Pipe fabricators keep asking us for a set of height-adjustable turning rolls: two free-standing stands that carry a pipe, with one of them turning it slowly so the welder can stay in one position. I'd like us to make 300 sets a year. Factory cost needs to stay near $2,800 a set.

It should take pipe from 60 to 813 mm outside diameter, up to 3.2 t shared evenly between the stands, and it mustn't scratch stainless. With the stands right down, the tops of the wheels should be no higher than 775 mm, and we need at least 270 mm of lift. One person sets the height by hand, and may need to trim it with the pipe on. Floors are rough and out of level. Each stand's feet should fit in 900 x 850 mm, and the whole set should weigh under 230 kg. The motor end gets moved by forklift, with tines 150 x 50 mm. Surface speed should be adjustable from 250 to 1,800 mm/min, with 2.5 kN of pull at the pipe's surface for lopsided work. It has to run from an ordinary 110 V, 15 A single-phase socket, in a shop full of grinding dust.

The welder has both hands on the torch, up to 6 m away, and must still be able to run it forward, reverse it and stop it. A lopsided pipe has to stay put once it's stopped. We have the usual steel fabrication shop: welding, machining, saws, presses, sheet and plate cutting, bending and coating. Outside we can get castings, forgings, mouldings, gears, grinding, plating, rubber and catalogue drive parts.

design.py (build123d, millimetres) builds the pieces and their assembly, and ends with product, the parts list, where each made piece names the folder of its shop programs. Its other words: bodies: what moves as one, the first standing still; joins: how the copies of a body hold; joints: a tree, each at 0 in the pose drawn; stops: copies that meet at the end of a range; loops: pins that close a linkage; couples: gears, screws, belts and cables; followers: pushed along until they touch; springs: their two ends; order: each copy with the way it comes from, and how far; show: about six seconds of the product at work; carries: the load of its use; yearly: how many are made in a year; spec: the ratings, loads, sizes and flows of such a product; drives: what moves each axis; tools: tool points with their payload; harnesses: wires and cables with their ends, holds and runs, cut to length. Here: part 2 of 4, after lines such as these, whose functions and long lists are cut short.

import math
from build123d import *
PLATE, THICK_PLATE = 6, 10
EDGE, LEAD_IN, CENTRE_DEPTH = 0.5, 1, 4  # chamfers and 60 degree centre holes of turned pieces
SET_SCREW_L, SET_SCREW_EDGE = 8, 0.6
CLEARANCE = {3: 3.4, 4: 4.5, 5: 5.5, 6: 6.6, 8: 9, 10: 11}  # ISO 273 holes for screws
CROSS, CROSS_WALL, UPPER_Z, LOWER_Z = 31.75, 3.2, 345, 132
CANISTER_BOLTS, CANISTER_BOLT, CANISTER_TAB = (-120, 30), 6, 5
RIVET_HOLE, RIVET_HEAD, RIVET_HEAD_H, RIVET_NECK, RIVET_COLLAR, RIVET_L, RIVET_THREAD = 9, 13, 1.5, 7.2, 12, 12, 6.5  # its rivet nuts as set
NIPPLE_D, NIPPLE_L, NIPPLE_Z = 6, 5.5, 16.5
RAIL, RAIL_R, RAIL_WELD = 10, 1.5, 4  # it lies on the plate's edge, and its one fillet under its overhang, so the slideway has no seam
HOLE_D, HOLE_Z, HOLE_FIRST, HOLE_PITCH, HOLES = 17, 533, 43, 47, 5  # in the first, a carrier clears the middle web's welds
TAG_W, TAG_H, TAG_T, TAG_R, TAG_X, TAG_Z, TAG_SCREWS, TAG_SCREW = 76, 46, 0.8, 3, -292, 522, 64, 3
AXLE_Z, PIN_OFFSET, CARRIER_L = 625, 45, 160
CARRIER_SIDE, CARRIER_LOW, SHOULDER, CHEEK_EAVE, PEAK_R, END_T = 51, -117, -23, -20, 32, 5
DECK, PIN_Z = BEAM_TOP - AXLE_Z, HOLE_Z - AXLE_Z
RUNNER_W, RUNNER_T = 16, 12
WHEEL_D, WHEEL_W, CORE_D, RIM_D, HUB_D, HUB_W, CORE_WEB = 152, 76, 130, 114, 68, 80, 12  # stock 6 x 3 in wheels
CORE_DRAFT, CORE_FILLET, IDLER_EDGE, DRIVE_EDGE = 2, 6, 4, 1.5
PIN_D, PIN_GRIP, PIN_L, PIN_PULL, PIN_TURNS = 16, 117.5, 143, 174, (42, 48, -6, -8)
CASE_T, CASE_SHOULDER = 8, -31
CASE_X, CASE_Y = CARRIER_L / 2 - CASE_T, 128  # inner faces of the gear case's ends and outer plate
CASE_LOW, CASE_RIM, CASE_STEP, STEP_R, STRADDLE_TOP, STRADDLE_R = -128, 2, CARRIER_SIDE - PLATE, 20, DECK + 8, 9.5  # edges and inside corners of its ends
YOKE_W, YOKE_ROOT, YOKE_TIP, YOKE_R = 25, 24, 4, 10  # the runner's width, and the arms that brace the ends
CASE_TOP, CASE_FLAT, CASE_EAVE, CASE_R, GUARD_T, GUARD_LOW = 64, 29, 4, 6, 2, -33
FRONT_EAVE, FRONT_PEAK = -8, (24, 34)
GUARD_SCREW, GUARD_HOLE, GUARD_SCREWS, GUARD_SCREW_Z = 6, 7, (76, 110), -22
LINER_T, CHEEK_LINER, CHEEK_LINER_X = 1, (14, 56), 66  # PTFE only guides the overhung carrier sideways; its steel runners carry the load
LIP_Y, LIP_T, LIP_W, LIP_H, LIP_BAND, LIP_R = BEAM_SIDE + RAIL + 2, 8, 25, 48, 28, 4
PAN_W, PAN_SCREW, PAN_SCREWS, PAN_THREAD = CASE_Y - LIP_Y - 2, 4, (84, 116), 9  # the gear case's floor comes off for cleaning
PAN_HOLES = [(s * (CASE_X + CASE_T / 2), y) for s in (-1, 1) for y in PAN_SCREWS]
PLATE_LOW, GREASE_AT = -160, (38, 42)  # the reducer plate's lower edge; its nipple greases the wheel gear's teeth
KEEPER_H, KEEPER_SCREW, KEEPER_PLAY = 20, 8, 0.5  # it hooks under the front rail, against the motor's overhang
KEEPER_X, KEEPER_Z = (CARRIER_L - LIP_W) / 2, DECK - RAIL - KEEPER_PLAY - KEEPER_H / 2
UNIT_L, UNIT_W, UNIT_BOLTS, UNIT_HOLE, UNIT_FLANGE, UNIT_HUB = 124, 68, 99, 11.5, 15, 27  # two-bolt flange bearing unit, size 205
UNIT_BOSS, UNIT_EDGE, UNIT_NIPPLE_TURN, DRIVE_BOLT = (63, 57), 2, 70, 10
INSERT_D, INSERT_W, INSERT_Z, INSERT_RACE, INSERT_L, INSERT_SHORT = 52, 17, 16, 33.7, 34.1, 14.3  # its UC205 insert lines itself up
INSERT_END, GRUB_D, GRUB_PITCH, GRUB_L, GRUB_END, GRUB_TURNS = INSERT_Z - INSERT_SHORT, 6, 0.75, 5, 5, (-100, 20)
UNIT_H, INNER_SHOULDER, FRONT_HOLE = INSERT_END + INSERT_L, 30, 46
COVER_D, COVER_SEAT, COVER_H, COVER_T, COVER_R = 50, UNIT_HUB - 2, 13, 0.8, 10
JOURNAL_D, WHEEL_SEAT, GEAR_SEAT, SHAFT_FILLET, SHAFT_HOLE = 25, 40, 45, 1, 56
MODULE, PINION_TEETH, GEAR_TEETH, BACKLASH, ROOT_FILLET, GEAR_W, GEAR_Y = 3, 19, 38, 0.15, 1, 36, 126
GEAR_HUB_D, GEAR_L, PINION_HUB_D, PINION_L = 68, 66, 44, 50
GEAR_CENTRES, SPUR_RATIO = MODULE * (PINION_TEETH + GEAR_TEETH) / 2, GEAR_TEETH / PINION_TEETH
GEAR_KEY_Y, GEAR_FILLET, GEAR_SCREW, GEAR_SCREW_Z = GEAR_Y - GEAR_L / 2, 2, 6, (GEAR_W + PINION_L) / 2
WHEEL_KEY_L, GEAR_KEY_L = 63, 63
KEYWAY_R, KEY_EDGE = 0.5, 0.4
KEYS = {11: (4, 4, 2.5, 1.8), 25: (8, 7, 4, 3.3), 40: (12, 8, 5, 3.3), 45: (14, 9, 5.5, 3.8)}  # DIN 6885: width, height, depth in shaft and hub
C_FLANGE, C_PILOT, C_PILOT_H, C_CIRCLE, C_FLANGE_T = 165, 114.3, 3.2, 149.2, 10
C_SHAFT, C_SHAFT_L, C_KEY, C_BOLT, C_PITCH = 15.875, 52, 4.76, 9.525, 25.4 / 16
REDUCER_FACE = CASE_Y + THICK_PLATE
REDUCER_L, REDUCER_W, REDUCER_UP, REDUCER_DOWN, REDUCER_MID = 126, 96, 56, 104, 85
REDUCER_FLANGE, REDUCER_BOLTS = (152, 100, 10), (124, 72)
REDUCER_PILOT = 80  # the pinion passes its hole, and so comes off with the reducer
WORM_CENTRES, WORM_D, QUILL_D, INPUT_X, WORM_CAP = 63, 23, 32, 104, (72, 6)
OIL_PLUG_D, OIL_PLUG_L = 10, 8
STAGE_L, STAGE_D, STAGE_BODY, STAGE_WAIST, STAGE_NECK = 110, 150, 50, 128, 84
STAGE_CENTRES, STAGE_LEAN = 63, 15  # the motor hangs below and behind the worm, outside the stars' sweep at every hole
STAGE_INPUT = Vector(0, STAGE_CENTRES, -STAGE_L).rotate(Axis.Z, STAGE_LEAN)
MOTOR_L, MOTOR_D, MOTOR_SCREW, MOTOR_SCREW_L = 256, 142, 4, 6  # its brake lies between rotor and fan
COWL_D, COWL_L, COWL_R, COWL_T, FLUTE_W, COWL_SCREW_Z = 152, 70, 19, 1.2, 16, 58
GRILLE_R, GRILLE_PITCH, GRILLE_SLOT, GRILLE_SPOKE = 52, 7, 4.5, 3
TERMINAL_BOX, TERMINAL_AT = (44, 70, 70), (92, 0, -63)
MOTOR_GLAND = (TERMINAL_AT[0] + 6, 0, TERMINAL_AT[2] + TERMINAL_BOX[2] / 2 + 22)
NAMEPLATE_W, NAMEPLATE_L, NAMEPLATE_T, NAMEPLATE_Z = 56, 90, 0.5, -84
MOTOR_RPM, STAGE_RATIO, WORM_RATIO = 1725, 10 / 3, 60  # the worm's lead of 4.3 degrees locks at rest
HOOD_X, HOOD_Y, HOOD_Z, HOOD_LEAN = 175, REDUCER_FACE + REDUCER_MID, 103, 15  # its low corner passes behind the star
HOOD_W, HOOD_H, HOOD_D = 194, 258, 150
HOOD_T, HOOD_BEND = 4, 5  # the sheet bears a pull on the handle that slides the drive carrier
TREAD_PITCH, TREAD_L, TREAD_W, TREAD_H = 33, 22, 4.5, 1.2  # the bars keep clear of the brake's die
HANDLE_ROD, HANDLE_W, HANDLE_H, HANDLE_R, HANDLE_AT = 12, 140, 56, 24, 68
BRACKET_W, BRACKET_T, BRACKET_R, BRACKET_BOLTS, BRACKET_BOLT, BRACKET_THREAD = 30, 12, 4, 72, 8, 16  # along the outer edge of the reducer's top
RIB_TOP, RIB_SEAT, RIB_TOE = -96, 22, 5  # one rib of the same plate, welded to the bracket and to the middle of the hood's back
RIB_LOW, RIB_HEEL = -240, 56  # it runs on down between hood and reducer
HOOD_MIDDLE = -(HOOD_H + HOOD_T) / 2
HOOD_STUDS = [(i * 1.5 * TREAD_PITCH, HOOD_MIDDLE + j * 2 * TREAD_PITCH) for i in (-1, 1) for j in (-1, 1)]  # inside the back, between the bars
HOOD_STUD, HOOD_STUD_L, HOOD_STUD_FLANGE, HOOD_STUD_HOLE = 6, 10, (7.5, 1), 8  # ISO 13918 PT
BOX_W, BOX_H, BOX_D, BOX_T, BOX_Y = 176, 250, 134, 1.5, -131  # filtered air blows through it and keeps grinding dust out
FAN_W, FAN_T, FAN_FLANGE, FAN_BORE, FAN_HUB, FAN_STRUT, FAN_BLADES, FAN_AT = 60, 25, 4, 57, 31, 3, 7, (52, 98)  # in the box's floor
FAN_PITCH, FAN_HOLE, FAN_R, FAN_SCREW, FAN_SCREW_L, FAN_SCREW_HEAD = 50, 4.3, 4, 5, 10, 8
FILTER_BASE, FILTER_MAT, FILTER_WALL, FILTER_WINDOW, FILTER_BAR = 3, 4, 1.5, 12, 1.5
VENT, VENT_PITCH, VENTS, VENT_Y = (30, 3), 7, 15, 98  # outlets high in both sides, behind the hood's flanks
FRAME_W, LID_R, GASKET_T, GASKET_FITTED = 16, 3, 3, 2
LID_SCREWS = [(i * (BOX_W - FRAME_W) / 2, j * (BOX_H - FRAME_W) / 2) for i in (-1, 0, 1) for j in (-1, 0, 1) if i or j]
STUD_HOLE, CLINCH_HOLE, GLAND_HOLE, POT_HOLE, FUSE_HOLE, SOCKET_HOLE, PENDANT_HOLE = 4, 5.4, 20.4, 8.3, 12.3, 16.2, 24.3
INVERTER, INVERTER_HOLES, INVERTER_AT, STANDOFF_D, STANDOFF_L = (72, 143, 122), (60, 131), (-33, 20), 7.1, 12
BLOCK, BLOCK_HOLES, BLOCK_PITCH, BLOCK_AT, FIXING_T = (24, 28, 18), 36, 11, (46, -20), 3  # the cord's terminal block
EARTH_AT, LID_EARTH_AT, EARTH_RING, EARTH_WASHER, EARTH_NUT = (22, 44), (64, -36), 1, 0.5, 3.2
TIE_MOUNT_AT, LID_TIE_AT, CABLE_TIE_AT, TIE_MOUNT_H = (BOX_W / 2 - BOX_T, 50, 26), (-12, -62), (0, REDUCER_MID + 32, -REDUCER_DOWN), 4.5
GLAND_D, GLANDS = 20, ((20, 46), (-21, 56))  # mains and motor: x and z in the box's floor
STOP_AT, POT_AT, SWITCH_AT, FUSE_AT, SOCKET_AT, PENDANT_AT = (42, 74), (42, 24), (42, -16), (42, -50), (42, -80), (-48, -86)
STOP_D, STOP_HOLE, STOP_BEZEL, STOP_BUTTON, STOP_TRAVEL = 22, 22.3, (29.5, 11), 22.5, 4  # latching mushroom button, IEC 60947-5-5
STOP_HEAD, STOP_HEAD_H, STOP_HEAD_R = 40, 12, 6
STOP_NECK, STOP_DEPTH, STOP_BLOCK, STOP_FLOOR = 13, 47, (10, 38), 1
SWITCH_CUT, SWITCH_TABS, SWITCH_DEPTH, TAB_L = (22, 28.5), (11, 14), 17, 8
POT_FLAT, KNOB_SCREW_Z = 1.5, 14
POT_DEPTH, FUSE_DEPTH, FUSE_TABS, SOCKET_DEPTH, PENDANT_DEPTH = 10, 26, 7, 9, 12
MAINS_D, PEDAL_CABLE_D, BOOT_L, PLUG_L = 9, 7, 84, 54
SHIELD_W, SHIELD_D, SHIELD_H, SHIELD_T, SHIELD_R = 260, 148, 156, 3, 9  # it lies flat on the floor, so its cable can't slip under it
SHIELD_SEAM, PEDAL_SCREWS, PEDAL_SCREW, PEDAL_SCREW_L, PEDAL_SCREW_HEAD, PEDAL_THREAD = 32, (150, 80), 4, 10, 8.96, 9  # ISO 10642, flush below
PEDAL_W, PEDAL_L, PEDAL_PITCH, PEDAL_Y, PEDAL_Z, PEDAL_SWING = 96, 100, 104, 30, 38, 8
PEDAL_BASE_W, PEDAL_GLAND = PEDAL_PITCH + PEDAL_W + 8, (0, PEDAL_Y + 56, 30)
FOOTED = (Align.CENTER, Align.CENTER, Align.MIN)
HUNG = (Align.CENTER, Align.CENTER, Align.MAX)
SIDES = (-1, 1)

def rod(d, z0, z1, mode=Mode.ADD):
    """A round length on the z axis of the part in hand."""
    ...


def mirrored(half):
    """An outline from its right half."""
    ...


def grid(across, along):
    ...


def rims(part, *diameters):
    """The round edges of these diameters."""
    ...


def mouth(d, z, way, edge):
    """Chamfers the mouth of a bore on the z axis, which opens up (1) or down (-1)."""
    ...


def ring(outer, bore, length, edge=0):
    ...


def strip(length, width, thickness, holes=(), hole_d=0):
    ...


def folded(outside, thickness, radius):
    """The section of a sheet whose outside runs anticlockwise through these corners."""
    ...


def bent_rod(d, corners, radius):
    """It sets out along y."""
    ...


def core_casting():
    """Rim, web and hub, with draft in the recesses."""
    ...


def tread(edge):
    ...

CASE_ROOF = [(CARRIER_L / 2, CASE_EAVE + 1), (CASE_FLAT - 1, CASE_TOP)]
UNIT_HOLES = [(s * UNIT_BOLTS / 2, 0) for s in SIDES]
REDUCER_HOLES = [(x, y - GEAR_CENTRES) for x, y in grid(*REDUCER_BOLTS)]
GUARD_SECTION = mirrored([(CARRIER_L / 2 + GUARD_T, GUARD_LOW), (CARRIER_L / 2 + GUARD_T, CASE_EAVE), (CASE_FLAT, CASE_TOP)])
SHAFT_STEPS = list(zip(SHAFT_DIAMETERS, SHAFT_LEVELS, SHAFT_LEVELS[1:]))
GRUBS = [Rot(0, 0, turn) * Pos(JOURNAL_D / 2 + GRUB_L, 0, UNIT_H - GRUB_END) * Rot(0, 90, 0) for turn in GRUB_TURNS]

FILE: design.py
UNIT_NIPPLE = Rot(0, 0, UNIT_NIPPLE_TURN) * Pos(UNIT_W / 2, 0, UNIT_FLANGE / 2 + 1) * Rot(0, 90, 0)


def drive_cheek(half_outline, thickness, bolted=False):
    with BuildPart() as cheek:
        with BuildSketch():
            Polygon(*mirrored(half_outline), align=None)
            Circle((FRONT_HOLE if bolted else SHAFT_HOLE) / 2, mode=Mode.SUBTRACT)
            with Locations((-PIN_OFFSET, PIN_Z)):
                Circle(HOLE_D / 2, mode=Mode.SUBTRACT)
            if bolted:
                with Locations(*UNIT_HOLES):  # M10
                    Circle(DRIVE_BOLT / 2, mode=Mode.SUBTRACT)
        extrude(amount=thickness / 2, both=True)
    return cheek.part


def make_drive_front_cheek():
    return drive_cheek([(CARRIER_L / 2, CARRIER_LOW), (CARRIER_L / 2, FRONT_EAVE), FRONT_PEAK], THICK_PLATE, bolted=True)


def make_drive_rear_cheek():
    return drive_cheek([(CASE_X, CARRIER_LOW), (CASE_X, CASE_EAVE + 1 + CASE_T), CASE_ROOF[1]], PLATE)


def make_reducer_plate():
    with BuildPart() as plate:
        with BuildSketch() as outline:
            Polygon(*mirrored([(CARRIER_L / 2, PLATE_LOW), *CASE_ROOF]), align=None)
            fillet(outline.vertices(), CASE_R)
            Circle(SHAFT_HOLE / 2, mode=Mode.SUBTRACT)
            with Locations((0, -GEAR_CENTRES)):
                Circle(REDUCER_PILOT / 2, mode=Mode.SUBTRACT)
            with Locations(GREASE_AT):  # M6
                Circle(NIPPLE_D / 2, mode=Mode.SUBTRACT)
            with Locations(*UNIT_HOLES, *REDUCER_HOLES):  # M10
                Circle(DRIVE_BOLT / 2, mode=Mode.SUBTRACT)
        extrude(amount=THICK_PLATE / 2, both=True)
    return plate.part


def make_drive_end():
    """It straddles the beam's rear plate and rail."""
    front = THICK_PLATE - CARRIER_SIDE
    with BuildPart() as end:
        with BuildSketch() as outline:
            Polygon((front, CARRIER_LOW), (CARRIER_SIDE, CARRIER_LOW), (CARRIER_SIDE, STRADDLE_TOP), (LIP_Y + 1, STRADDLE_TOP), (LIP_Y + 1, CASE_LOW),
                    (CASE_Y, CASE_LOW), (CASE_Y, CASE_RIM), (CASE_STEP, CASE_RIM), (CASE_STEP, CASE_SHOULDER), (front, CASE_SHOULDER), align=None)
            fillet(outline.vertices().filter_by_position(Axis.Y, DECK, DECK + RUNNER_T), STRADDLE_R)
            fillet(outline.vertices().sort_by_distance((CASE_STEP, CASE_SHOULDER, 0))[0], STEP_R)
            with Locations(*[(y, GUARD_SCREW_Z) for y in GUARD_SCREWS]):  # M6
                Circle(GUARD_SCREW / 2, mode=Mode.SUBTRACT)
        extrude(amount=CASE_T / 2, both=True)
        with Locations(*[Plane((y, CASE_LOW, 0), z_dir=(0, 1, 0)) for y in PAN_SCREWS]):  # M4
            rod(PAN_SCREW, 0, PAN_THREAD, Mode.SUBTRACT)
    return end.part


def make_case_runner():
    """It rides on the beam's rear plate; its arms take the wheel's side load out of the gear case's ends."""
    with BuildPart() as runner:
        with BuildSketch() as outline:
            Polygon(*mirrored([(CASE_X, CARRIER_SIDE), (CASE_X, CASE_Y), (CASE_X - YOKE_TIP, CASE_Y), (CASE_X - YOKE_ROOT, CARRIER_SIDE + YOKE_W)]), align=None)
            fillet(outline.vertices().group_by(Axis.Y)[1], YOKE_R)
        extrude(amount=RUNNER_T / 2, both=True)
    return runner.part


def make_drive_runner():
    return strip(CARRIER_L, LIP_Y - CARRIER_SIDE, RUNNER_T)


def make_runner_lip():
    """Its outer end reaches down for the keeper."""
    half, top = CARRIER_L / 2, DECK + RUNNER_T
    with BuildPart() as lip:
        with BuildSketch() as outline:
            Polygon((-half, top), (-half, top - LIP_BAND), (half - LIP_W, top - LIP_BAND), (half - LIP_W, top - LIP_H), (half, top - LIP_H), (half, top), align=None)
            fillet(outline.vertices().sort_by(Axis.Y)[:4], LIP_R)
            with Locations((KEEPER_X, KEEPER_Z)):
                Circle(CLEARANCE[KEEPER_SCREW] / 2, mode=Mode.SUBTRACT)
        extrude(amount=LIP_T / 2, both=True)
    return lip.part


def make_keeper():
    with BuildPart() as keeper:
        add(strip(LIP_W, KEEPER_H, RAIL, [(0, 0)], KEEPER_SCREW))  # M8
        chamfer(keeper.edges().filter_by(Axis.X).group_by(Axis.Y)[-1].sort_by(Axis.Z)[0], RAIL_WELD)  # it clears the rail's fillet
    return keeper.part


def make_cheek_liner():
    return strip(*CHEEK_LINER, LINER_T)


def make_gear_pan():
    with BuildPart() as pan:
        with BuildSketch():
            with Locations((0, LIP_Y + 1 + PAN_W / 2)):
                RectangleRounded(CARRIER_L + 2 * GUARD_T, PAN_W, GUARD_T)
            with Locations(*PAN_HOLES):
                Circle(CLEARANCE[PAN_SCREW] / 2, mode=Mode.SUBTRACT)
        extrude(amount=-GUARD_T)
    return pan.part


def make_gear_shield():
    """It shuts the gear case toward the beam, and lets the locating pin through."""
    with BuildPart() as shield:
        with BuildSketch():
            Polygon(*mirrored([(CASE_X, CASE_LOW), (CASE_X, DECK)]), align=None)
            with Locations((-PIN_OFFSET, PIN_Z)):
                Circle(PIN_D / 2 + 2, mode=Mode.SUBTRACT)
        extrude(amount=GUARD_T / 2, both=True)
    return shield.part


def make_gear_guard():
    middle = (CASE_Y + CARRIER_SIDE) / 2
    with BuildPart() as guard:
        extrude(folded(GUARD_SECTION, GUARD_T, GUARD_T), amount=(CASE_Y - CARRIER_SIDE - 2) / 2, both=True)
        with Locations(*[(0, GUARD_SCREW_Z, middle - y) for y in GUARD_SCREWS]):
            Cylinder(GUARD_HOLE / 2, 2 * CARRIER_L, rotation=(0, 90, 0), mode=Mode.SUBTRACT)
    return guard.part


def keyed_bore(d, length):
    """A hub's bore along z, with its keyway at +y."""
    width, _, _, depth = KEYS[d]
    with BuildPart() as bore:
        Cylinder(d / 2, length)
        Box(width, d / 2 + depth, length, align=(Align.CENTER, Align.MIN, Align.CENTER))
        fillet(bore.edges().filter_by(Axis.Z).group_by(Axis.Y)[-1], KEYWAY_R)
    return bore.part


def key(d, length):
    """The key as it lies at +y in a shaft along z."""
    width, height, depth, _ = KEYS[d]
    with BuildPart() as part:
        with BuildSketch(Plane.ZX.offset(d / 2 - depth)):
            SlotOverall(length, width)
        extrude(amount=height)
        chamfer(part.edges().group_by(Axis.Y)[-1], KEY_EDGE)
    return part.part


def make_drive_core():
    with BuildPart() as core:
        add(core_casting())
        add(keyed_bore(WHEEL_SEAT, HUB_W), mode=Mode.SUBTRACT)
        for s in SIDES:
            mouth(WHEEL_SEAT, s * HUB_W / 2, s, LEAD_IN)
    return core.part


def make_drive_tread():
    return tread(DRIVE_EDGE)


def make_drive_shaft():
    """From the wheel's middle; +z is the front."""
    with BuildPart() as shaft:
        for step in SHAFT_STEPS:
            rod(*step)
        (rear,), *shoulders, (front,) = [level.sort_by(SortBy.RADIUS) for level in shaft.edges().filter_by(GeomType.CIRCLE).group_by(Axis.Z)]
        chamfer([rear, front], LEAD_IN)
        chamfer([rim for _, rim in shoulders], EDGE)
        fillet([root for root, _ in shoulders], SHAFT_FILLET)
        with Locations(Pos(rear.arc_center), Pos(front.arc_center) * Rot(180, 0, 0)):  # centres for grinding
            Cone(CENTRE_DEPTH * math.tan(math.pi / 6), 0, CENTRE_DEPTH, align=FOOTED, mode=Mode.SUBTRACT)
        add(key(WHEEL_SEAT, WHEEL_KEY_L), mode=Mode.SUBTRACT)
        with Locations((0, 0, -GEAR_KEY_Y)):
            add(key(GEAR_SEAT, GEAR_KEY_L), mode=Mode.SUBTRACT)
    return shaft.part


def spur_gear(teeth, bore, hub_d, length):
    """Teeth from z = 0, then the hub; a tooth points to -y, keyway and set screw to +y."""
    pitch, pressure = MODULE * teeth / 2, math.radians(20)
    base, root, tip = pitch * math.cos(pressure), pitch - 1.25 * MODULE, pitch + MODULE

    def flank(r):
        roll = math.acos(base / r)
        angle = (math.pi * MODULE / 2 - BACKLASH) / (2 * pitch) + math.tan(pressure) - pressure - math.tan(roll) + roll
        return r * math.cos(angle), r * math.sin(angle)

    upper = [flank(base + (tip - base) * k / 5) for k in range(6)]
    lower = [(x, -y) for x, y in upper]
    foot = (root - 1, upper[0][1] + 0.5)
    with BuildSketch() as tooth:
        with BuildLine():
            Spline(*lower)
            ThreePointArc(lower[-1], (tip, 0), upper[-1])
            Spline(*reversed(upper))
            Polyline(upper[0], foot, (foot[0], -foot[1]), lower[0])
        make_face()
    with BuildPart() as gear:
        with BuildSketch() as outline:
            Circle(root)
            with PolarLocations(0, teeth, start_angle=-90):
                add(tooth.sketch)
            if base - root > ROOT_FILLET:
                fillet(outline.vertices().filter_by(lambda corner: math.isclose(Vector(corner).length, root, abs_tol=0.01) and abs(corner.Y) > 0.01), ROOT_FILLET)
        extrude(amount=GEAR_W)
        rod(hub_d, GEAR_W, length)
        chamfer(gear.edges().sort_by(Axis.Z)[-1], LEAD_IN)
        fillet(rims(gear, hub_d).sort_by(Axis.Z)[0], GEAR_FILLET)
        add(keyed_bore(bore, 2 * length), mode=Mode.SUBTRACT)
        mouth(bore, 0, -1, LEAD_IN)
        mouth(bore, length, 1, LEAD_IN)
        with Locations((0, 0, GEAR_SCREW_Z)):  # M6
            Cylinder(GEAR_SCREW / 2, hub_d, rotation=(-90, 0, 0), align=FOOTED, mode=Mode.SUBTRACT)
    return gear.part


def make_wheel_gear():
    return spur_gear(GEAR_TEETH, GEAR_SEAT, GEAR_HUB_D, GEAR_L)


def make_pinion():
    return spur_gear(PINION_TEETH, JOURNAL_D, PINION_HUB_D, PINION_L)


def flange_outline():
    ear = (UNIT_L - UNIT_BOLTS) / 2
    cos = (UNIT_W / 2 - ear) / (UNIT_BOLTS / 2)
    sin = math.sqrt(1 - cos * cos)
    side = [(UNIT_W / 2 * cos, UNIT_W / 2 * sin), (UNIT_BOLTS / 2 + ear * cos, ear * sin)]
    with BuildSketch() as outline:
        Circle(UNIT_W / 2)
        Polygon(*mirrored([*[(x, -y) for x, y in side], *reversed(side)]), align=None)
        with GridLocations(UNIT_BOLTS, 0, 2, 1):
            Circle(ear)
    return outline.sketch


def bearing_housing(covered):
    root, crown = UNIT_BOSS
    with BuildPart() as housing:
        extrude(flange_outline(), amount=UNIT_FLANGE)
        fillet(housing.edges().group_by(Axis.Z)[-1], UNIT_EDGE)
        with Locations((0, 0, UNIT_FLANGE)):
            Cone(root / 2, crown / 2, UNIT_HUB - UNIT_FLANGE, align=FOOTED)
        fillet(housing.edges().sort_by(Axis.Z)[-1], UNIT_EDGE)
        with Locations(*UNIT_HOLES):
            Hole(UNIT_HOLE / 2)
        with Locations((0, 0, INSERT_Z)):  # the insert's seat
            Sphere(INSERT_D / 2 + 0.02, mode=Mode.SUBTRACT)
        rod(INSERT_D, 0, INSERT_Z - INSERT_W / 2, Mode.SUBTRACT)
        if covered:
            rod(COVER_D, COVER_SEAT, UNIT_HUB, Mode.SUBTRACT)
        with Locations(UNIT_NIPPLE):  # M6, to the groove in the insert's outer ring
            rod(NIPPLE_D, -UNIT_W / 2, 1, Mode.SUBTRACT)
    return housing.part


def make_front_bearing_housing():
    return bearing_housing(covered=False)


def make_rear_bearing_housing():
    return bearing_housing(covered=True)


def make_drive_bearing_outer():
    """From the housing's seating face, with its balls and seals."""
    with BuildPart() as outer:
        with Locations((0, 0, INSERT_Z)):
            Sphere(INSERT_D / 2)
            Cylinder(INSERT_D, INSERT_W, mode=Mode.INTERSECT)
        Hole(INSERT_RACE / 2 + 0.05)
        with Locations(*[(0, 0, INSERT_Z + s * INSERT_W / 2) for s in SIDES]):  # the seals lie a little deep
            Cylinder(INSERT_D / 2 - 4, 2, mode=Mode.SUBTRACT)
    return outer.part


def make_drive_bearing_inner():
    """From the housing's seating face; two grub screws lock it on the shaft."""
    with BuildPart() as inner:
        with Locations((0, 0, INSERT_END)):
            add(ring(INSERT_RACE, JOURNAL_D, INSERT_L, LEAD_IN))
        with Locations(*GRUBS):
            rod(GRUB_D, -2 * GRUB_L, 0, Mode.SUBTRACT)
    return inner.part


def make_bearing_cover():
    """A drawn cup over the shaft's rear end."""
    with BuildPart() as cover:
        rod(COVER_D, 0, COVER_H)
        fillet(cover.edges().sort_by(Axis.Z)[-1], COVER_R)
        offset(amount=-COVER_T, openings=cover.faces().sort_by(Axis.Z)[0])
    return cover.part


# Reducers and motor

WORM_PLANE = Plane((-INPUT_X, REDUCER_MID, -WORM_CENTRES), x_dir=(0, -1, 0), z_dir=(1, 0, 0))
OIL_PLUGS = [Plane((12, REDUCER_MID + 24, REDUCER_UP)), Plane((-REDUCER_L / 2, REDUCER_MID, 30), z_dir=(-1, 0, 0)),  # filler and level
             Plane((12, REDUCER_MID - 24, -REDUCER_DOWN), z_dir=(0, 0, -1))]  # drain
BRACKET_HOLES = [Pos((REDUCER_L - BRACKET_W) / 2, REDUCER_MID + s * BRACKET_BOLTS / 2, REDUCER_UP) for s in SIDES]
STAGE_PINION = 2 * STAGE_CENTRES / (STAGE_RATIO + 1)
STAGE_WHEEL = STAGE_RATIO * STAGE_PINION
C_HOLES = grid(C_CIRCLE / math.sqrt(2), C_CIRCLE / math.sqrt(2))
COWL_SCREWS = [Rot(0, 0, turn) * Pos(MOTOR_D / 2 + COWL_T, 0, COWL_SCREW_Z) * Rot(0, 90, 0) for turn in range(45, 360, 90)]
GRILLE_SCREWS = [Pos(s * (GRILLE_R + 4), 0) * Rot(180, 0, 0) for s in SIDES]
MOTOR_SCREWS = [*[Pos(0, 0, -MOTOR_L) * at for at in COWL_SCREWS + GRILLE_SCREWS],
                *[Pos(TERMINAL_AT) * Pos(TERMINAL_BOX[0] / 2 + 1.5, 30 * s, 30 * s) * Rot(0, 90, 0) for s in SIDES]]


def input_flange(neck, length):
    """A NEMA 56C input: its face on z = 0, its bell toward +z."""
    with BuildPart() as flange:
        rod(C_FLANGE, 0, C_FLANGE_T)
        fillet(flange.edges().sort_by(Axis.Z)[-1], 2)
        with Locations((0, 0, C_FLANGE_T)):
            Cone(62, neck / 2, length - C_FLANGE_T, align=FOOTED)
        rod(C_PILOT + 0.05, 0, C_PILOT_H + 1.3, Mode.SUBTRACT)
        with Locations(*C_HOLES):
            Hole(10.3 / 2)
    return flange.part


def keyed_stub(play=0):
    """A NEMA 56C shaft with its key, from the face on z = 0."""
    with BuildPart() as stub:
        rod(C_SHAFT + play, 0, C_SHAFT_L + 50 * play)
        with Locations((0, C_SHAFT / 2, C_SHAFT_L)):
            Box(C_KEY + play, C_KEY + play, C_SHAFT_L if play else 35, align=HUNG)
    return stub.part


def quill(length, gear_d, gear_end):
    """A hollow input shaft, and its pinion or worm at the pitch diameter."""
    with BuildPart() as part:
        rod(QUILL_D, C_PILOT_H + 3, length)
        rod(gear_d, length, gear_end)
        add(keyed_stub(0.04), mode=Mode.SUBTRACT)
    return part.part


def make_reducer_case():
    """From the output flange's face; the output points to -y."""
    near, far = REDUCER_MID - REDUCER_W / 2, REDUCER_MID + REDUCER_W / 2
    wide, high, thick = REDUCER_FLANGE
    bell = input_flange(80, INPUT_X - REDUCER_L / 2)
    with BuildPart() as case:
        with Locations((0, REDUCER_MID, REDUCER_UP)):
            Box(REDUCER_L, REDUCER_W, REDUCER_UP + REDUCER_DOWN, align=HUNG)
        fillet(case.edges(), 4)
        with BuildSketch(Plane.XZ):
            RectangleRounded(wide, high, 10)
            with GridLocations(*REDUCER_BOLTS, 2, 2):
                Circle(CLEARANCE[DRIVE_BOLT] / 2, mode=Mode.SUBTRACT)
        extrude(amount=-thick)
        with BuildSketch(Plane.XZ.offset(-thick)):  # the neck leaves room for a spanner at each bolt
            RectangleRounded(96, 96, 42)
        extrude(amount=thick - near)
        with BuildSketch(Plane.XZ.offset(-far)):  # bearing cover
            RectangleRounded(112, 102, 28)
        extrude(amount=-10)
        with BuildSketch(Plane.XZ.offset(-far - 10)):
            with GridLocations(76, 76, 2, 2):
                RegularPolygon(6.5, 6, major_radius=False)
        extrude(amount=-5)
        with Locations(WORM_PLANE):
            add(bell)
            rod(WORM_CAP[0], INPUT_X, INPUT_X + REDUCER_L / 2 + WORM_CAP[1])
            rod(QUILL_D + 0.1, 0, INPUT_X + 50.1, Mode.SUBTRACT)
        with Locations(*OIL_PLUGS):
            rod(OIL_PLUG_D, -2 * OIL_PLUG_L, 0, Mode.SUBTRACT)
        with Locations(Plane.ZX):
            rod(REDUCER_PILOT - 0.05, -4, 0)
            rod(JOURNAL_D + 0.1, -4, far - 4.9, Mode.SUBTRACT)
            rod(2 * WORM_CENTRES - WORM_D + 1, REDUCER_MID - 14.1, REDUCER_MID + 14.1, Mode.SUBTRACT)
        with Locations(*BRACKET_HOLES):  # M8
            rod(BRACKET_BOLT, -BRACKET_THREAD, 0, Mode.SUBTRACT)
    return case.part


def make_reducer_output():
    """From the output flange's face, toward +z."""
    with BuildPart() as output:
        rod(JOURNAL_D - 0.02, 5 - REDUCER_MID - REDUCER_W / 2, REDUCER_FACE - GEAR_Y + PINION_L + 1)
        rod(2 * WORM_CENTRES - WORM_D - 1, -REDUCER_MID - 14, -REDUCER_MID + 14)
        with Locations((0, 0, REDUCER_FACE - GEAR_Y + PINION_L / 2)):
            add(key(JOURNAL_D, PINION_L))
    return output.part


def make_reducer_worm():
    return quill(INPUT_X - 35, WORM_D, INPUT_X + 50)


def make_stage_case():
    """From the output face; the motor's flange is at -z, and lower (+y)."""
    bell = input_flange(STAGE_NECK, 30)
    with BuildPart() as case:
        rod(STAGE_D, -STAGE_BODY, -2 * C_FLANGE_T)
        fillet(case.edges().sort_by(Axis.Z)[0], 8)
        rod(STAGE_WAIST, -2 * C_FLANGE_T, -C_FLANGE_T)
        rod(C_FLANGE, -C_FLANGE_T, 0)
        rod(C_PILOT, 0, C_PILOT_H)
        with Locations(STAGE_INPUT):
            add(bell)
            rod(STAGE_NECK, 30, STAGE_L - C_FLANGE_T)
            rod(QUILL_D + 0.1, 0, STAGE_L - 19.9, Mode.SUBTRACT)
        rod(C_SHAFT + 0.1, -20, C_PILOT_H, Mode.SUBTRACT)
        rod(STAGE_WHEEL + 2, -40.1, -19.9, Mode.SUBTRACT)
        with Locations(*C_HOLES):
            rod(15, -28, 0)
            rod(C_BOLT, -18, 0, Mode.SUBTRACT)
    return case.part


def make_stage_output():
    with BuildPart() as output:
        add(keyed_stub())
        rod(C_SHAFT, -20, 0)
        rod(STAGE_WHEEL - 1, -40, -20)
    return output.part


def make_stage_input():
    return quill(STAGE_L - 42, STAGE_PINION, STAGE_L - 20)


def make_motor_case():
    """From the flange's face; the fan is at -z and the terminal box at +x."""
    back = 36 - MOTOR_L
    with BuildPart() as nameplate:
        with BuildSketch(Plane.XZ), Locations((0, NAMEPLATE_Z)):
            RectangleRounded(NAMEPLATE_W, NAMEPLATE_L, TAG_R)
        extrude(amount=MOTOR_D)
        rod(MOTOR_D + 2 * NAMEPLATE_T, back, 0, Mode.INTERSECT)
    with BuildPart() as case:
        rod(C_FLANGE, -C_FLANGE_T, 0)
        fillet(case.edges().sort_by(Axis.Z)[0], 3)
        rod(C_PILOT, 0, C_PILOT_H)
        rod(MOTOR_D + 3, -28, -C_FLANGE_T)  # end shield
        rod(MOTOR_D, back, -28)
        add(nameplate.part)
        with Locations(TERMINAL_AT):
            Box(TERMINAL_BOX[0] + 20, *TERMINAL_BOX[1:])
            with Locations((TERMINAL_BOX[0] / 2, 0, 0)):
                Box(20, 90, 90, align=(Align.MIN, Align.CENTER, Align.CENTER), mode=Mode.SUBTRACT)
                Box(3, TERMINAL_BOX[1] + 3, TERMINAL_BOX[2] + 3)  # its cover
        with Locations(MOTOR_GLAND):
            rod(24, -22, -16)
            rod(20, -16, 0)
        rod(C_SHAFT + 0.1, back, C_PILOT_H, Mode.SUBTRACT)
        with Locations(*C_HOLES):
            rod(15, -26, 0)
            rod(C_BOLT, -15, 0, Mode.SUBTRACT)
        with Locations(*MOTOR_SCREWS):
            rod(MOTOR_SCREW, -MOTOR_SCREW_L - 2, 0, Mode.SUBTRACT)
    return case.part


def cowl_form(inset):
    """A drawn cup whose four flutes seat on the motor."""
    with BuildPart() as form:
        rod(COWL_D - 2 * inset, inset, COWL_L)
        fillet(form.edges().sort_by(Axis.Z)[0], COWL_R - inset)
        with BuildSketch(), PolarLocations(MOTOR_D / 2 + COWL_T - inset, 4, 45):
            half = FLUTE_W / 2 + inset / 2
            Polygon((0, -half), (8, -half - 8), (8, half + 8), (0, half), align=None)
        extrude(amount=COWL_L, mode=Mode.SUBTRACT)
    return form.part


def make_motor_cowl():
    """From its grille, toward the motor."""
    with BuildPart() as cowl:
        add(cowl_form(0))
        add(cowl_form(COWL_T), mode=Mode.SUBTRACT)
        with BuildSketch():
            for r in range(GRILLE_R, GRILLE_PITCH, -GRILLE_PITCH):
                Circle(r)
                Circle(r - GRILLE_SLOT, mode=Mode.SUBTRACT)
            with PolarLocations(0, 3, angular_range=180):
                Rectangle(COWL_D, GRILLE_SPOKE, mode=Mode.SUBTRACT)
        extrude(amount=COWL_T, mode=Mode.SUBTRACT)
        with Locations(*COWL_SCREWS, *GRILLE_SCREWS):
            rod(MOTOR_SCREW, -MOTOR_SCREW_L, 0, Mode.SUBTRACT)
    return cowl.part


def make_motor_shaft():
    with BuildPart() as shaft:
        add(keyed_stub())
        rod(C_SHAFT, 12 - MOTOR_L, 0)
        rod(30, 12 - MOTOR_L, 35.9 - MOTOR_L)
        with Locations((0, 0, 22 - MOTOR_L)), PolarLocations(32, 8):  # fan
            Box(40, 2, 18)
    return shaft.part


# Hood and control box

def tread_marks(face, columns, rows):
    """Places of the raised bars on a face, turned left and right in turn."""
    spots = [((i - columns + 1) * TREAD_PITCH / 2, (j - rows + 1) * TREAD_PITCH / 2, 45 - 90 * (i % 2))
             for i in range(2 * columns - 1) for j in range(2 * rows - 1) if i % 2 == j % 2]
    return [Location(face) * Pos(x, y) * Rot(0, 0, turn) for x, y, turn in spots]


def tread_mark():
    with BuildPart() as mark:  # no rolled tread plate is stocked, so plain sheet is embossed
        with BuildSketch():
            SlotOverall(TREAD_L + 2 * TREAD_H, TREAD_W + 2 * TREAD_H)
        extrude(amount=TREAD_H, taper=45)
    return mark.part


def emboss(places):
    """Raises the marks out of the sheet in hand."""
    mark = tread_mark()
    add([at * mark for at in places], clean=False)
    add([at * Pos(0, 0, -HOOD_T) * mark for at in places], clean=False, mode=Mode.SUBTRACT)


HOOD_SECTION = mirrored([(-HOOD_W / 2, HOOD_D), (-HOOD_W / 2, 0)])


def hood_marks():
    """On the near side, the back and the far side; the back is plain under the rib's weld."""
    def covered(at):
        return abs(at.position.X) < BRACKET_T and RIB_LOW - TREAD_L / 2 < at.position.Y < RIB_TOP + TREAD_L / 2

    near, far = [tread_marks(Plane((s * HOOD_W / 2, HOOD_MIDDLE, (HOOD_D + HOOD_BEND) / 2 + HOOD_T), x_dir=(0, 0, -s), z_dir=(s, 0, 0)), 4, 7) for s in SIDES]
    back = tread_marks(Plane((0, HOOD_MIDDLE, 0), x_dir=(-1, 0, 0), z_dir=(0, 0, -1)), 5, 7)
    return near, [at for at in back if not covered(at)], far


def make_hood():
    with BuildPart() as hood:
        with BuildSketch(Plane.XZ.offset(HOOD_T)):
            add(folded(HOOD_SECTION, HOOD_T, HOOD_BEND))
        extrude(amount=HOOD_H - HOOD_T)
        emboss(sum(hood_marks(), []))
    return hood.part


def hood_top_marks():
    feet = [Vector(s * HANDLE_W / 2, HANDLE_AT - HOOD_D / 2) for s in SIDES]
    return [at for at in tread_marks(Plane.XY, 5, 4) if min((at.position - foot).length for foot in feet) > TREAD_L / 2 + HANDLE_ROD * 2 / 3]


def make_hood_top():
    with BuildPart() as top:
        with BuildSketch():
            RectangleRounded(HOOD_W, HOOD_D, HOOD_BEND + HOOD_T)
        extrude(amount=-HOOD_T)
        emboss(hood_top_marks())
    return top.part


HANDLE_CORNERS = mirrored([(HANDLE_W / 2, 0), (HANDLE_W / 2, HANDLE_H)])


def make_hood_handle():
    return bent_rod(HANDLE_ROD, HANDLE_CORNERS, HANDLE_R)


def make_hood_bracket():
    with BuildPart() as bracket:
        with BuildSketch():
            RectangleRounded(BRACKET_W, REDUCER_W, BRACKET_R)
            with GridLocations(0, BRACKET_BOLTS, 1, 2):
                Circle(CLEARANCE[BRACKET_BOLT] / 2, mode=Mode.SUBTRACT)
        extrude(amount=BRACKET_T)
    return bracket.part


def make_hood_rib():
    """In side view, from the top of the hood's back. Its notch sets it on the bracket's edge, and its heel lies against the reducer."""
    low, high = [Vector(0, y).rotate(Axis.Z, -HOOD_LEAN) for y in (RIB_LOW, RIB_TOP)]
    notch = Vector(REDUCER_L / 2 - HOOD_X, REDUCER_UP + BRACKET_T - GEAR_CENTRES - HOOD_Z)
    foot = [notch + corner for corner in ((-RIB_SEAT, RIB_TOE), (-RIB_SEAT, 0), (0, 0), (0, -BRACKET_T - RIB_HEEL))]
    with BuildPart() as rib:
        with BuildSketch():
            Polygon(*foot, low, high, align=None)
        extrude(amount=BRACKET_T / 2, both=True)
    return rib.part


def make_hood_stud():
    flange_d, flange_h = HOOD_STUD_FLANGE
    with BuildPart() as stud:
        rod(flange_d, 0, flange_h)
        rod(HOOD_STUD, flange_h, HOOD_STUD_L)
        chamfer(stud.edges().sort_by(Axis.Z)[-1], SET_SCREW_EDGE)
    return stud.part

BOX_SECTION = mirrored([(-BOX_H / 2, BOX_D), (-BOX_H / 2, 0)])
BLOCK_STUDS = [(BLOCK_AT[0] + s * BLOCK_HOLES / 2, BLOCK_AT[1]) for s in SIDES]


def make_control_box():
    """Back, roof and floor, from the middle of its back."""
    with BuildPart() as box:
        with BuildSketch(Plane.YZ):
            add(folded(BOX_SECTION, BOX_T, BOX_T))
        extrude(amount=BOX_W / 2 - BOX_T, both=True)
        with BuildSketch():
            with Locations(*[(x, y - BOX_Y) for x, y in HOOD_STUDS]):
                Circle(HOOD_STUD_HOLE / 2)
            with Locations(INVERTER_AT), GridLocations(*INVERTER_HOLES, 2, 2):
                Circle(STANDOFF_D / 2)
            with Locations(EARTH_AT, *BLOCK_STUDS):  # clinch studs
                Circle(STUD_HOLE / 2)
        extrude(amount=BOX_T, mode=Mode.SUBTRACT)
        with BuildSketch(Plane.XZ.offset(BOX_H / 2)):
            with Locations(*GLANDS):
                Circle(GLAND_HOLE / 2)
            with Locations(FAN_AT):
                Circle(FAN_BORE / 2)
                with GridLocations(FAN_PITCH, FAN_PITCH, 2, 2):
                    Circle(CLEARANCE[FAN_SCREW] / 2)
        extrude(amount=-BOX_T, mode=Mode.SUBTRACT)
    return box.part


def make_box_side():
    with BuildPart() as side:
        with BuildSketch() as outline:
            Rectangle(BOX_H, BOX_D)
            fillet(outline.vertices().group_by(Axis.Y)[0], 2 * BOX_T)
            with Locations((VENT_Y, 0)), GridLocations(0, VENT_PITCH, 1, VENTS):
                SlotOverall(*VENT, mode=Mode.SUBTRACT)
        extrude(amount=BOX_T / 2, both=True)
    return side.part


def box_rim(thickness, hole_d):
    with BuildPart() as rim:
        with BuildSketch():
            RectangleRounded(BOX_W, BOX_H, LID_R)
            RectangleRounded(BOX_W - 2 * FRAME_W, BOX_H - 2 * FRAME_W, LID_R, mode=Mode.SUBTRACT)
            with Locations(*LID_SCREWS):
                Circle(hole_d / 2, mode=Mode.SUBTRACT)
        extrude(amount=thickness)
    return rim.part


def make_box_frame():
    """Welded on all round, it gives the gasket one flat face."""
    return box_rim(BOX_T, CLINCH_HOLE)


def make_lid_gasket():
    return box_rim(GASKET_T, CLEARANCE[4])


def make_box_lid():
    with BuildPart() as lid:
        with BuildSketch():
            RectangleRounded(BOX_W, BOX_H, LID_R)
            with Locations(*LID_SCREWS):
                Circle(CLEARANCE[4] / 2, mode=Mode.SUBTRACT)
            for spot, d in ((STOP_AT, STOP_HOLE), (POT_AT, POT_HOLE), (FUSE_AT, FUSE_HOLE), (SOCKET_AT, SOCKET_HOLE), (PENDANT_AT, PENDANT_HOLE),
                            (LID_EARTH_AT, STUD_HOLE)):
                with Locations(spot):
                    Circle(d / 2, mode=Mode.SUBTRACT)
            with Locations(SWITCH_AT):
                Rectangle(*SWITCH_CUT, mode=Mode.SUBTRACT)
        extrude(amount=-BOX_T)
    return lid.part


def make_terminal_block():
    wide, high, deep = BLOCK
    with BuildPart() as block:
        Box(wide, high, deep, align=FOOTED)
        Box(BLOCK_HOLES + 10, 12, FIXING_T, align=FOOTED)
        with GridLocations(BLOCK_HOLES, 0, 2, 1):
            Hole(CLEARANCE[4] / 2)
        with GridLocations(BLOCK_PITCH, high / 2, 2, 2):  # wells of the clamping screws
            rod(6, deep - 3, deep, Mode.SUBTRACT)
    return block.part


def make_inverter():
    wide, high, deep = INVERTER
    with BuildPart() as inverter:
        Box(wide, high - 25, deep - 2, align=FOOTED)
        fillet(inverter.edges().filter_by(Axis.Y).group_by(Axis.Z)[-1], 4)
        Box(wide, high, FIXING_T, align=FOOTED)
        with Locations((0, 0, 5)), GridLocations(9, 0, 7, 1):  # air ways between the fins
            Box(5, high, 34, align=FOOTED, mode=Mode.SUBTRACT)
        with Locations((0, 26, deep)):  # keypad
            Box(58, 47, 2, align=HUNG)
        with GridLocations(*INVERTER_HOLES, 2, 2):
            Hole(2.5)
    return inverter.part


def make_fan_frame():
    """From its intake face; the struts are at the outlet."""
    with BuildPart() as frame:
        with BuildSketch(Plane.XY, Plane.XY.offset(FAN_T - FAN_FLANGE)):
            RectangleRounded(FAN_W, FAN_W, FAN_R)
            with GridLocations(FAN_PITCH, FAN_PITCH, 2, 2):
                Circle(FAN_HOLE / 2, mode=Mode.SUBTRACT)
        extrude(amount=FAN_FLANGE)
        rod(FAN_W - 0.4, 0, FAN_T)
        Hole(FAN_BORE / 2)
        with BuildSketch(Plane.XY.offset(FAN_T)):
            Circle(FAN_HUB / 2)
            with PolarLocations(0, 2, angular_range=180):
                Rectangle(FAN_W - 1, FAN_STRUT)
        extrude(amount=-FAN_STRUT)
        rod(8, FAN_T / 3, FAN_T)  # bearing tube
    return frame.part


def make_fan_rotor():
    low, high = 1, FAN_T - FAN_STRUT - 0.2
    with BuildPart() as rotor:
        with Locations((0, 0, (low + high) / 2)), PolarLocations((FAN_HUB + FAN_BORE) / 4 - 2, FAN_BLADES):
            Box(FAN_BORE / 3, 1, high - low, rotation=(40, 0, 0))  # flat blades
        rod(FAN_BORE - 2, low, high, Mode.INTERSECT)
        rod(FAN_HUB, low, high)
        rod(8.1, FAN_T / 3 - 0.2, high, Mode.SUBTRACT)
    return rotor.part


def make_fan_guard():
    with BuildPart() as guard:
        with BuildSketch():
            RectangleRounded(FAN_W, FAN_W, FAN_R)
            Circle(FAN_BORE / 2, mode=Mode.SUBTRACT)
            for r in (FAN_BORE / 3, FAN_BORE / 6):
                Circle(r + FILTER_BAR)
                Circle(r, mode=Mode.SUBTRACT)
            with PolarLocations(0, 2, angular_range=180):
                Rectangle(FAN_W - 1, FILTER_BAR)
        extrude(amount=FILTER_BASE)
        with Locations((0, 0, FILTER_BASE)), GridLocations(FAN_PITCH, FAN_PITCH, 2, 2):
            CounterSinkHole(CLEARANCE[FAN_SCREW] / 2, FAN_SCREW_HEAD / 2, counter_sink_angle=90)
    return guard.part


def make_filter_mat():
    with BuildPart() as mat:
        with BuildSketch():
            RectangleRounded(FAN_W, FAN_W, FAN_R)
        extrude(amount=FILTER_MAT)
    return mat.part


def make_filter_cover():
    """It clips over the guard, and pulls off for washing the mat."""
    with BuildPart() as cover:
        with BuildSketch():
            RectangleRounded(FAN_W + 2 * FILTER_WALL, FAN_W + 2 * FILTER_WALL, FAN_R + FILTER_WALL)
        extrude(amount=FILTER_BASE + FILTER_MAT + FILTER_WALL)
        offset(amount=-FILTER_WALL, openings=cover.faces().sort_by(Axis.Z)[0])
        with GridLocations(FILTER_WINDOW + FILTER_BAR, FILTER_WINDOW + FILTER_BAR, 4, 4):
            Box(FILTER_WINDOW, FILTER_WINDOW, FAN_T, mode=Mode.SUBTRACT)
    return cover.part


def make_fan_screw():
    with BuildPart() as screw:
        Cone(FAN_SCREW / 2, FAN_SCREW_HEAD / 2, (FAN_SCREW_HEAD - FAN_SCREW) / 2, align=HUNG)
        rod(FAN_SCREW, -FAN_SCREW_L, 0)
        with PolarLocations(0, 2, angular_range=180):  # cross recess
            Box(4, 0.8, 2, align=HUNG, mode=Mode.SUBTRACT)
    return screw.part


def make_toothed_washer():
    with BuildPart() as washer:
        add(ring(8, 4.3, EARTH_WASHER))
        with PolarLocations(4, 8):
            Box(1.8, 1.2, EARTH_WASHER, align=FOOTED, mode=Mode.SUBTRACT)
    return washer.part


def make_tie_mount():
    with BuildPart() as mount:
        Box(19, 19, 1.5, align=FOOTED)
        Box(7, 7, TIE_MOUNT_H, align=FOOTED)
        with Locations((0, 0, 1.5)):  # the tie passes under this bridge
            Box(4.5, 7, 1.8, align=FOOTED, mode=Mode.SUBTRACT)
    return mount.part


def stepped(*steps, bore=0):
    """A round bought part from its (diameter, from, to) lengths."""
    with BuildPart() as part:
        for step in steps:
            rod(*step)
        if bore:
            Hole(bore / 2)
    return part.part


# Panel parts stand on the panel's outer face, z = 0

def make_gland():
    with BuildPart() as gland:
        rod(22, 0, 27)
        fillet(gland.edges().sort_by(Axis.Z)[-1], 5)
        rod(GLAND_D, -8, 0)
        with BuildSketch(Plane.XY, Plane.XY.offset(11)):
            RegularPolygon(12.5, 6, major_radius=False)
        extrude(amount=7)
        Hole(MAINS_D / 2)
    return gland.part


def make_stop_body():
    bezel_d, bezel_h = STOP_BEZEL
    with BuildPart() as body:
        rod(bezel_d, 0, bezel_h)
        chamfer(body.edges().sort_by(Axis.Z)[-1], 2)
        rod(STOP_D, -STOP_NECK, 0)
        rod(STOP_BUTTON + 0.2, STOP_FLOOR, bezel_h, Mode.SUBTRACT)
    return body.part


def make_stop_button():
    with BuildPart() as button:
        neck = STOP_BEZEL[1] + STOP_TRAVEL + 0.5  # pressed in, the head stays clear of the bezel
        rod(STOP_BUTTON, STOP_FLOOR + STOP_TRAVEL, neck)
        rod(STOP_HEAD, neck, neck + STOP_HEAD_H)
        fillet(button.edges().sort_by(Axis.Z)[-1], STOP_HEAD_R)
    return button.part


def make_stop_nut():
    with BuildPart() as nut:
        add(ring(29, STOP_D, 6))
        with PolarLocations(14.5, 12):
            Hole(1.5)
    return nut.part


def make_stop_contacts():
    wide, long = STOP_BLOCK
    with BuildPart() as contacts:
        with BuildSketch(Plane.XY.offset(-STOP_NECK)):
            RectangleRounded(STOP_BEZEL[0], STOP_BEZEL[0], 2)
        extrude(amount=-6)
        with Locations((0, 0, -STOP_NECK)), GridLocations(wide, 0, 2, 1):
            Box(wide - 0.3, long, STOP_DEPTH - STOP_NECK, align=HUNG)
    return contacts.part


def make_potentiometer():
    return stepped((24, -BOX_T - POT_DEPTH, -BOX_T), (8, -BOX_T, 6.5), bore=6.1)


def make_potentiometer_shaft():
    with BuildPart() as shaft:
        rod(6, -10, 19)
        with Locations((0, POT_FLAT + 3, 9)):
            Box(6, 6, 10, align=FOOTED, mode=Mode.SUBTRACT)
    return shaft.part


def make_speed_knob():
    with BuildPart() as knob:
        rod(25, 7, 24)
        fillet(knob.edges().sort_by(Axis.Z)[-1], 2)
        with PolarLocations(14, 12, 15):
            rod(5, 10, 24, Mode.SUBTRACT)
        rod(6.05, 7, 19, Mode.SUBTRACT)
        with Locations(Plane((0, 0, KNOB_SCREW_Z), z_dir=(0, 1, 0))):  # M4
            rod(4, 0, 14, Mode.SUBTRACT)
    return knob.part


def make_power_switch():
    wide, high = SWITCH_CUT
    with BuildPart() as switch:
        Box(25, 31, 2, align=FOOTED)
        Box(wide - 0.2, high - 0.2, SWITCH_DEPTH, align=HUNG)
        with BuildSketch(Plane.YZ):  # snap wedges
            Polygon(*mirrored([(high / 2 - 0.2, -11), (high / 2 + 0.5, -BOX_T - 0.6), (high / 2 - 0.2, -BOX_T + 0.2)]), align=None)
        extrude(amount=5, both=True)
        with Locations((0, 0, 2)):
            Box(19.2, 25.5, 11, align=HUNG, mode=Mode.SUBTRACT)
        Cylinder(1.05, 21.2, rotation=(0, 90, 0), mode=Mode.SUBTRACT)
        with Locations((0, 0, -SWITCH_DEPTH)), GridLocations(*SWITCH_TABS, 2, 2):
            Box(6.3, 0.8, TAB_L, align=HUNG)
    return switch.part


def make_power_rocker():
    with BuildPart() as rocker:
        Box(19, 22, 9, rotation=(-10, 0, 0))
        Cylinder(1, 21, rotation=(0, 90, 0))
    return rocker.part


def make_fuse_holder():
    with BuildPart() as holder:
        add(stepped((15, 0, 3), (13, 3, 11), (12, -12, 0), (11, -FUSE_DEPTH, -12)))
        with Locations((0, 0, -FUSE_DEPTH)), GridLocations(0, FUSE_TABS, 1, 2):
            Box(4.8, 0.5, TAB_L, align=HUNG)
    return holder.part


def make_pedal_socket():
    return stepped((16, -SOCKET_DEPTH, 10), (19, -BOX_T - 2.5, -BOX_T))


def make_pedal_plug():
    with BuildPart() as plug:
        rod(19, 3, 14)
        rod(17, 14, 26)
        rod(16, 3, 10, Mode.SUBTRACT)
    return plug.part


def make_plug_boot():
    with BuildPart() as boot:
        rod(19, 26, 48)
        with Locations((0, 0, 48)):
            Cone(9.5, 5.5, BOOT_L - 48, align=FOOTED)
    return boot.part


def make_pendant_socket():
    return stepped((24, -PENDANT_DEPTH, 0), (30, 0, 3), (27, 3, 14))


def make_mains_plug():
    """NEMA 5-15P, from its face; the cord leaves at +z."""
    with BuildPart() as plug:
        with BuildSketch():
            RectangleRounded(26, 27, 8)
        extrude(amount=30)
        with Locations((0, 0, 30)):
            Cone(10, 6.5, PLUG_L - 30, align=FOOTED)
    return plug.part


def make_plug_blades():
    with BuildPart() as blades:
        Box(16, 19, 0.5, align=HUNG)
        with Locations((-6.35, 5.2), (6.35, 5.2)):
            Box(1.5, 6.35, 17.5, align=HUNG)
        with Locations((0, -6.7)):
            rod(4.75, -20.6, 0)
    return blades.part


# Foot switch, from the top of the guard's floor

SHIELD_SECTION = mirrored([(SHIELD_W / 2, SHIELD_SEAM), (SHIELD_W / 2, SHIELD_H)])
FLOOR_SECTION = mirrored([(-SHIELD_W / 2, SHIELD_SEAM), (-SHIELD_W / 2, -SHIELD_T)])


def make_pedal_guard():
    with BuildPart() as guard:
        with BuildSketch(Plane.XZ):
            add(folded(SHIELD_SECTION, SHIELD_T, SHIELD_R))
        extrude(amount=SHIELD_D / 2, both=True)
    return guard.part


def make_guard_floor():
    with BuildPart() as floor:
        with BuildSketch(Plane.XZ):
            add(folded(FLOOR_SECTION, SHIELD_T, SHIELD_R))
        extrude(amount=SHIELD_D / 2, both=True)
        with Locations(Pos(0, 0, -SHIELD_T) * Rot(180, 0, 0)), GridLocations(*PEDAL_SCREWS, 2, 2):
            CounterSinkHole(CLEARANCE[PEDAL_SCREW] / 2, PEDAL_SCREW_HEAD / 2, counter_sink_angle=90)
    return floor.part


def make_pedal_base():
    with BuildPart() as base:
        Box(PEDAL_BASE_W, SHIELD_D - 12, 10, align=FOOTED)
        with Locations((0, PEDAL_Y, 0)), GridLocations(PEDAL_PITCH, 0, 2, 1):
            Box(PEDAL_W - 6.2, 8, PEDAL_Z + 3, align=FOOTED)
            with Locations((0, 0, PEDAL_Z)):
                Cylinder(2.5, PEDAL_W, rotation=(0, 90, 0))
        with GridLocations(*PEDAL_SCREWS, 2, 2):  # M4
            rod(PEDAL_SCREW, 0, PEDAL_THREAD, Mode.SUBTRACT)
    return base.part


def make_contact_housing():
    with BuildPart() as housing:
        with Locations((0, PEDAL_Y + 23.5, 10)):
            Box(PEDAL_BASE_W, 29, 44, align=FOOTED)
        fillet(housing.edges().group_by(Axis.Z)[-1], 9)
        with Locations(Plane(PEDAL_GLAND, z_dir=(0, 1, 0))):  # cable gland
            rod(18, -18, 0)
    return housing.part


def make_pedal():
    """From its pivot; the toe is at -y."""
    toe = 6 - PEDAL_L
    with BuildPart() as pedal:
        with BuildSketch(Plane.YZ) as side:
            Polygon((6, 9), (toe, -3), (toe, -15), (6, -15), align=None)
            fillet(side.vertices().sort_by(Axis.Y)[-2:], 4)
        extrude(amount=PEDAL_W / 2, both=True)
        with BuildSketch(Plane.YZ):
            Polygon((7, 6), (toe + 3, -6), (toe + 3, -15), (7, -15), align=None)
        extrude(amount=PEDAL_W / 2 - 3, both=True, mode=Mode.SUBTRACT)
        Cylinder(2.55, PEDAL_W, rotation=(0, 90, 0), mode=Mode.SUBTRACT)
    return pedal.part


def make_pedal_screw():
    with BuildPart() as screw:
        Cone(PEDAL_SCREW / 2, PEDAL_SCREW_HEAD / 2, (PEDAL_SCREW_HEAD - PEDAL_SCREW) / 2, align=HUNG)
        rod(PEDAL_SCREW, -PEDAL_SCREW_L, 0)
        with BuildSketch():
            RegularPolygon(1.25, 6, major_radius=False)
        extrude(amount=-1.5, mode=Mode.SUBTRACT)
    return screw.part


# Fasteners

def hex_bolt(d, length, flats, head):
    with BuildPart() as bolt:
        rod(flats / math.cos(math.pi / 6) + 0.2, 0, head)
        chamfer(bolt.edges().sort_by(Axis.Z)[-1], 0.07 * flats)
        with BuildSketch():
            RegularPolygon(flats / 2, 6, major_radius=False)
        extrude(amount=head, mode=Mode.INTERSECT)
        rod(d, -length, 0)
    return bolt.part


def hex_nut(d, flats, height, collar=0):
    with BuildPart() as nut:
        with BuildSketch():
            RegularPolygon(flats / 2, 6, major_radius=False)
        extrude(amount=height)
        if collar:
            with Locations((0, 0, height)):
                Cone(0.47 * flats, 0.4 * flats, collar, align=FOOTED)
        Hole(d / 2)
    return nut.part


def make_flange_nut():
    """DIN 6923 M6."""
    with BuildPart() as nut:
        add(hex_nut(HOOD_STUD, 10, 6))
        add(ring(14.2, HOOD_STUD, 1.1))
    return nut.part


def make_rivet_nut():
    """From the tube's outer face; its neck is folded to a collar behind the wall."""
    with BuildPart() as nut:
        rod(RIVET_HEAD, -RIVET_HEAD_H, 0)
        rod(RIVET_HOLE, 0, RIVET_L)
        rod(RIVET_COLLAR, CROSS_WALL, CROSS_WALL + RIVET_HOLE - RIVET_NECK)
        Hole(CANISTER_BOLT / 2)
        rod(RIVET_NECK, -RIVET_HEAD_H, RIVET_L - RIVET_THREAD, Mode.SUBTRACT)
    return nut.part


def button_screw(d, length, head_d, socket):
    head = 0.55 * d
    with BuildPart() as screw:
        rod(head_d, 0, head)
        fillet(screw.edges().sort_by(Axis.Z)[-1], 0.8 * head)
        rod(d, -length, 0)
        with BuildSketch(Plane.XY.offset(head)):
            RegularPolygon(socket / 2, 6, major_radius=False)
        extrude(amount=-0.35 * d, mode=Mode.SUBTRACT)
    return screw.part
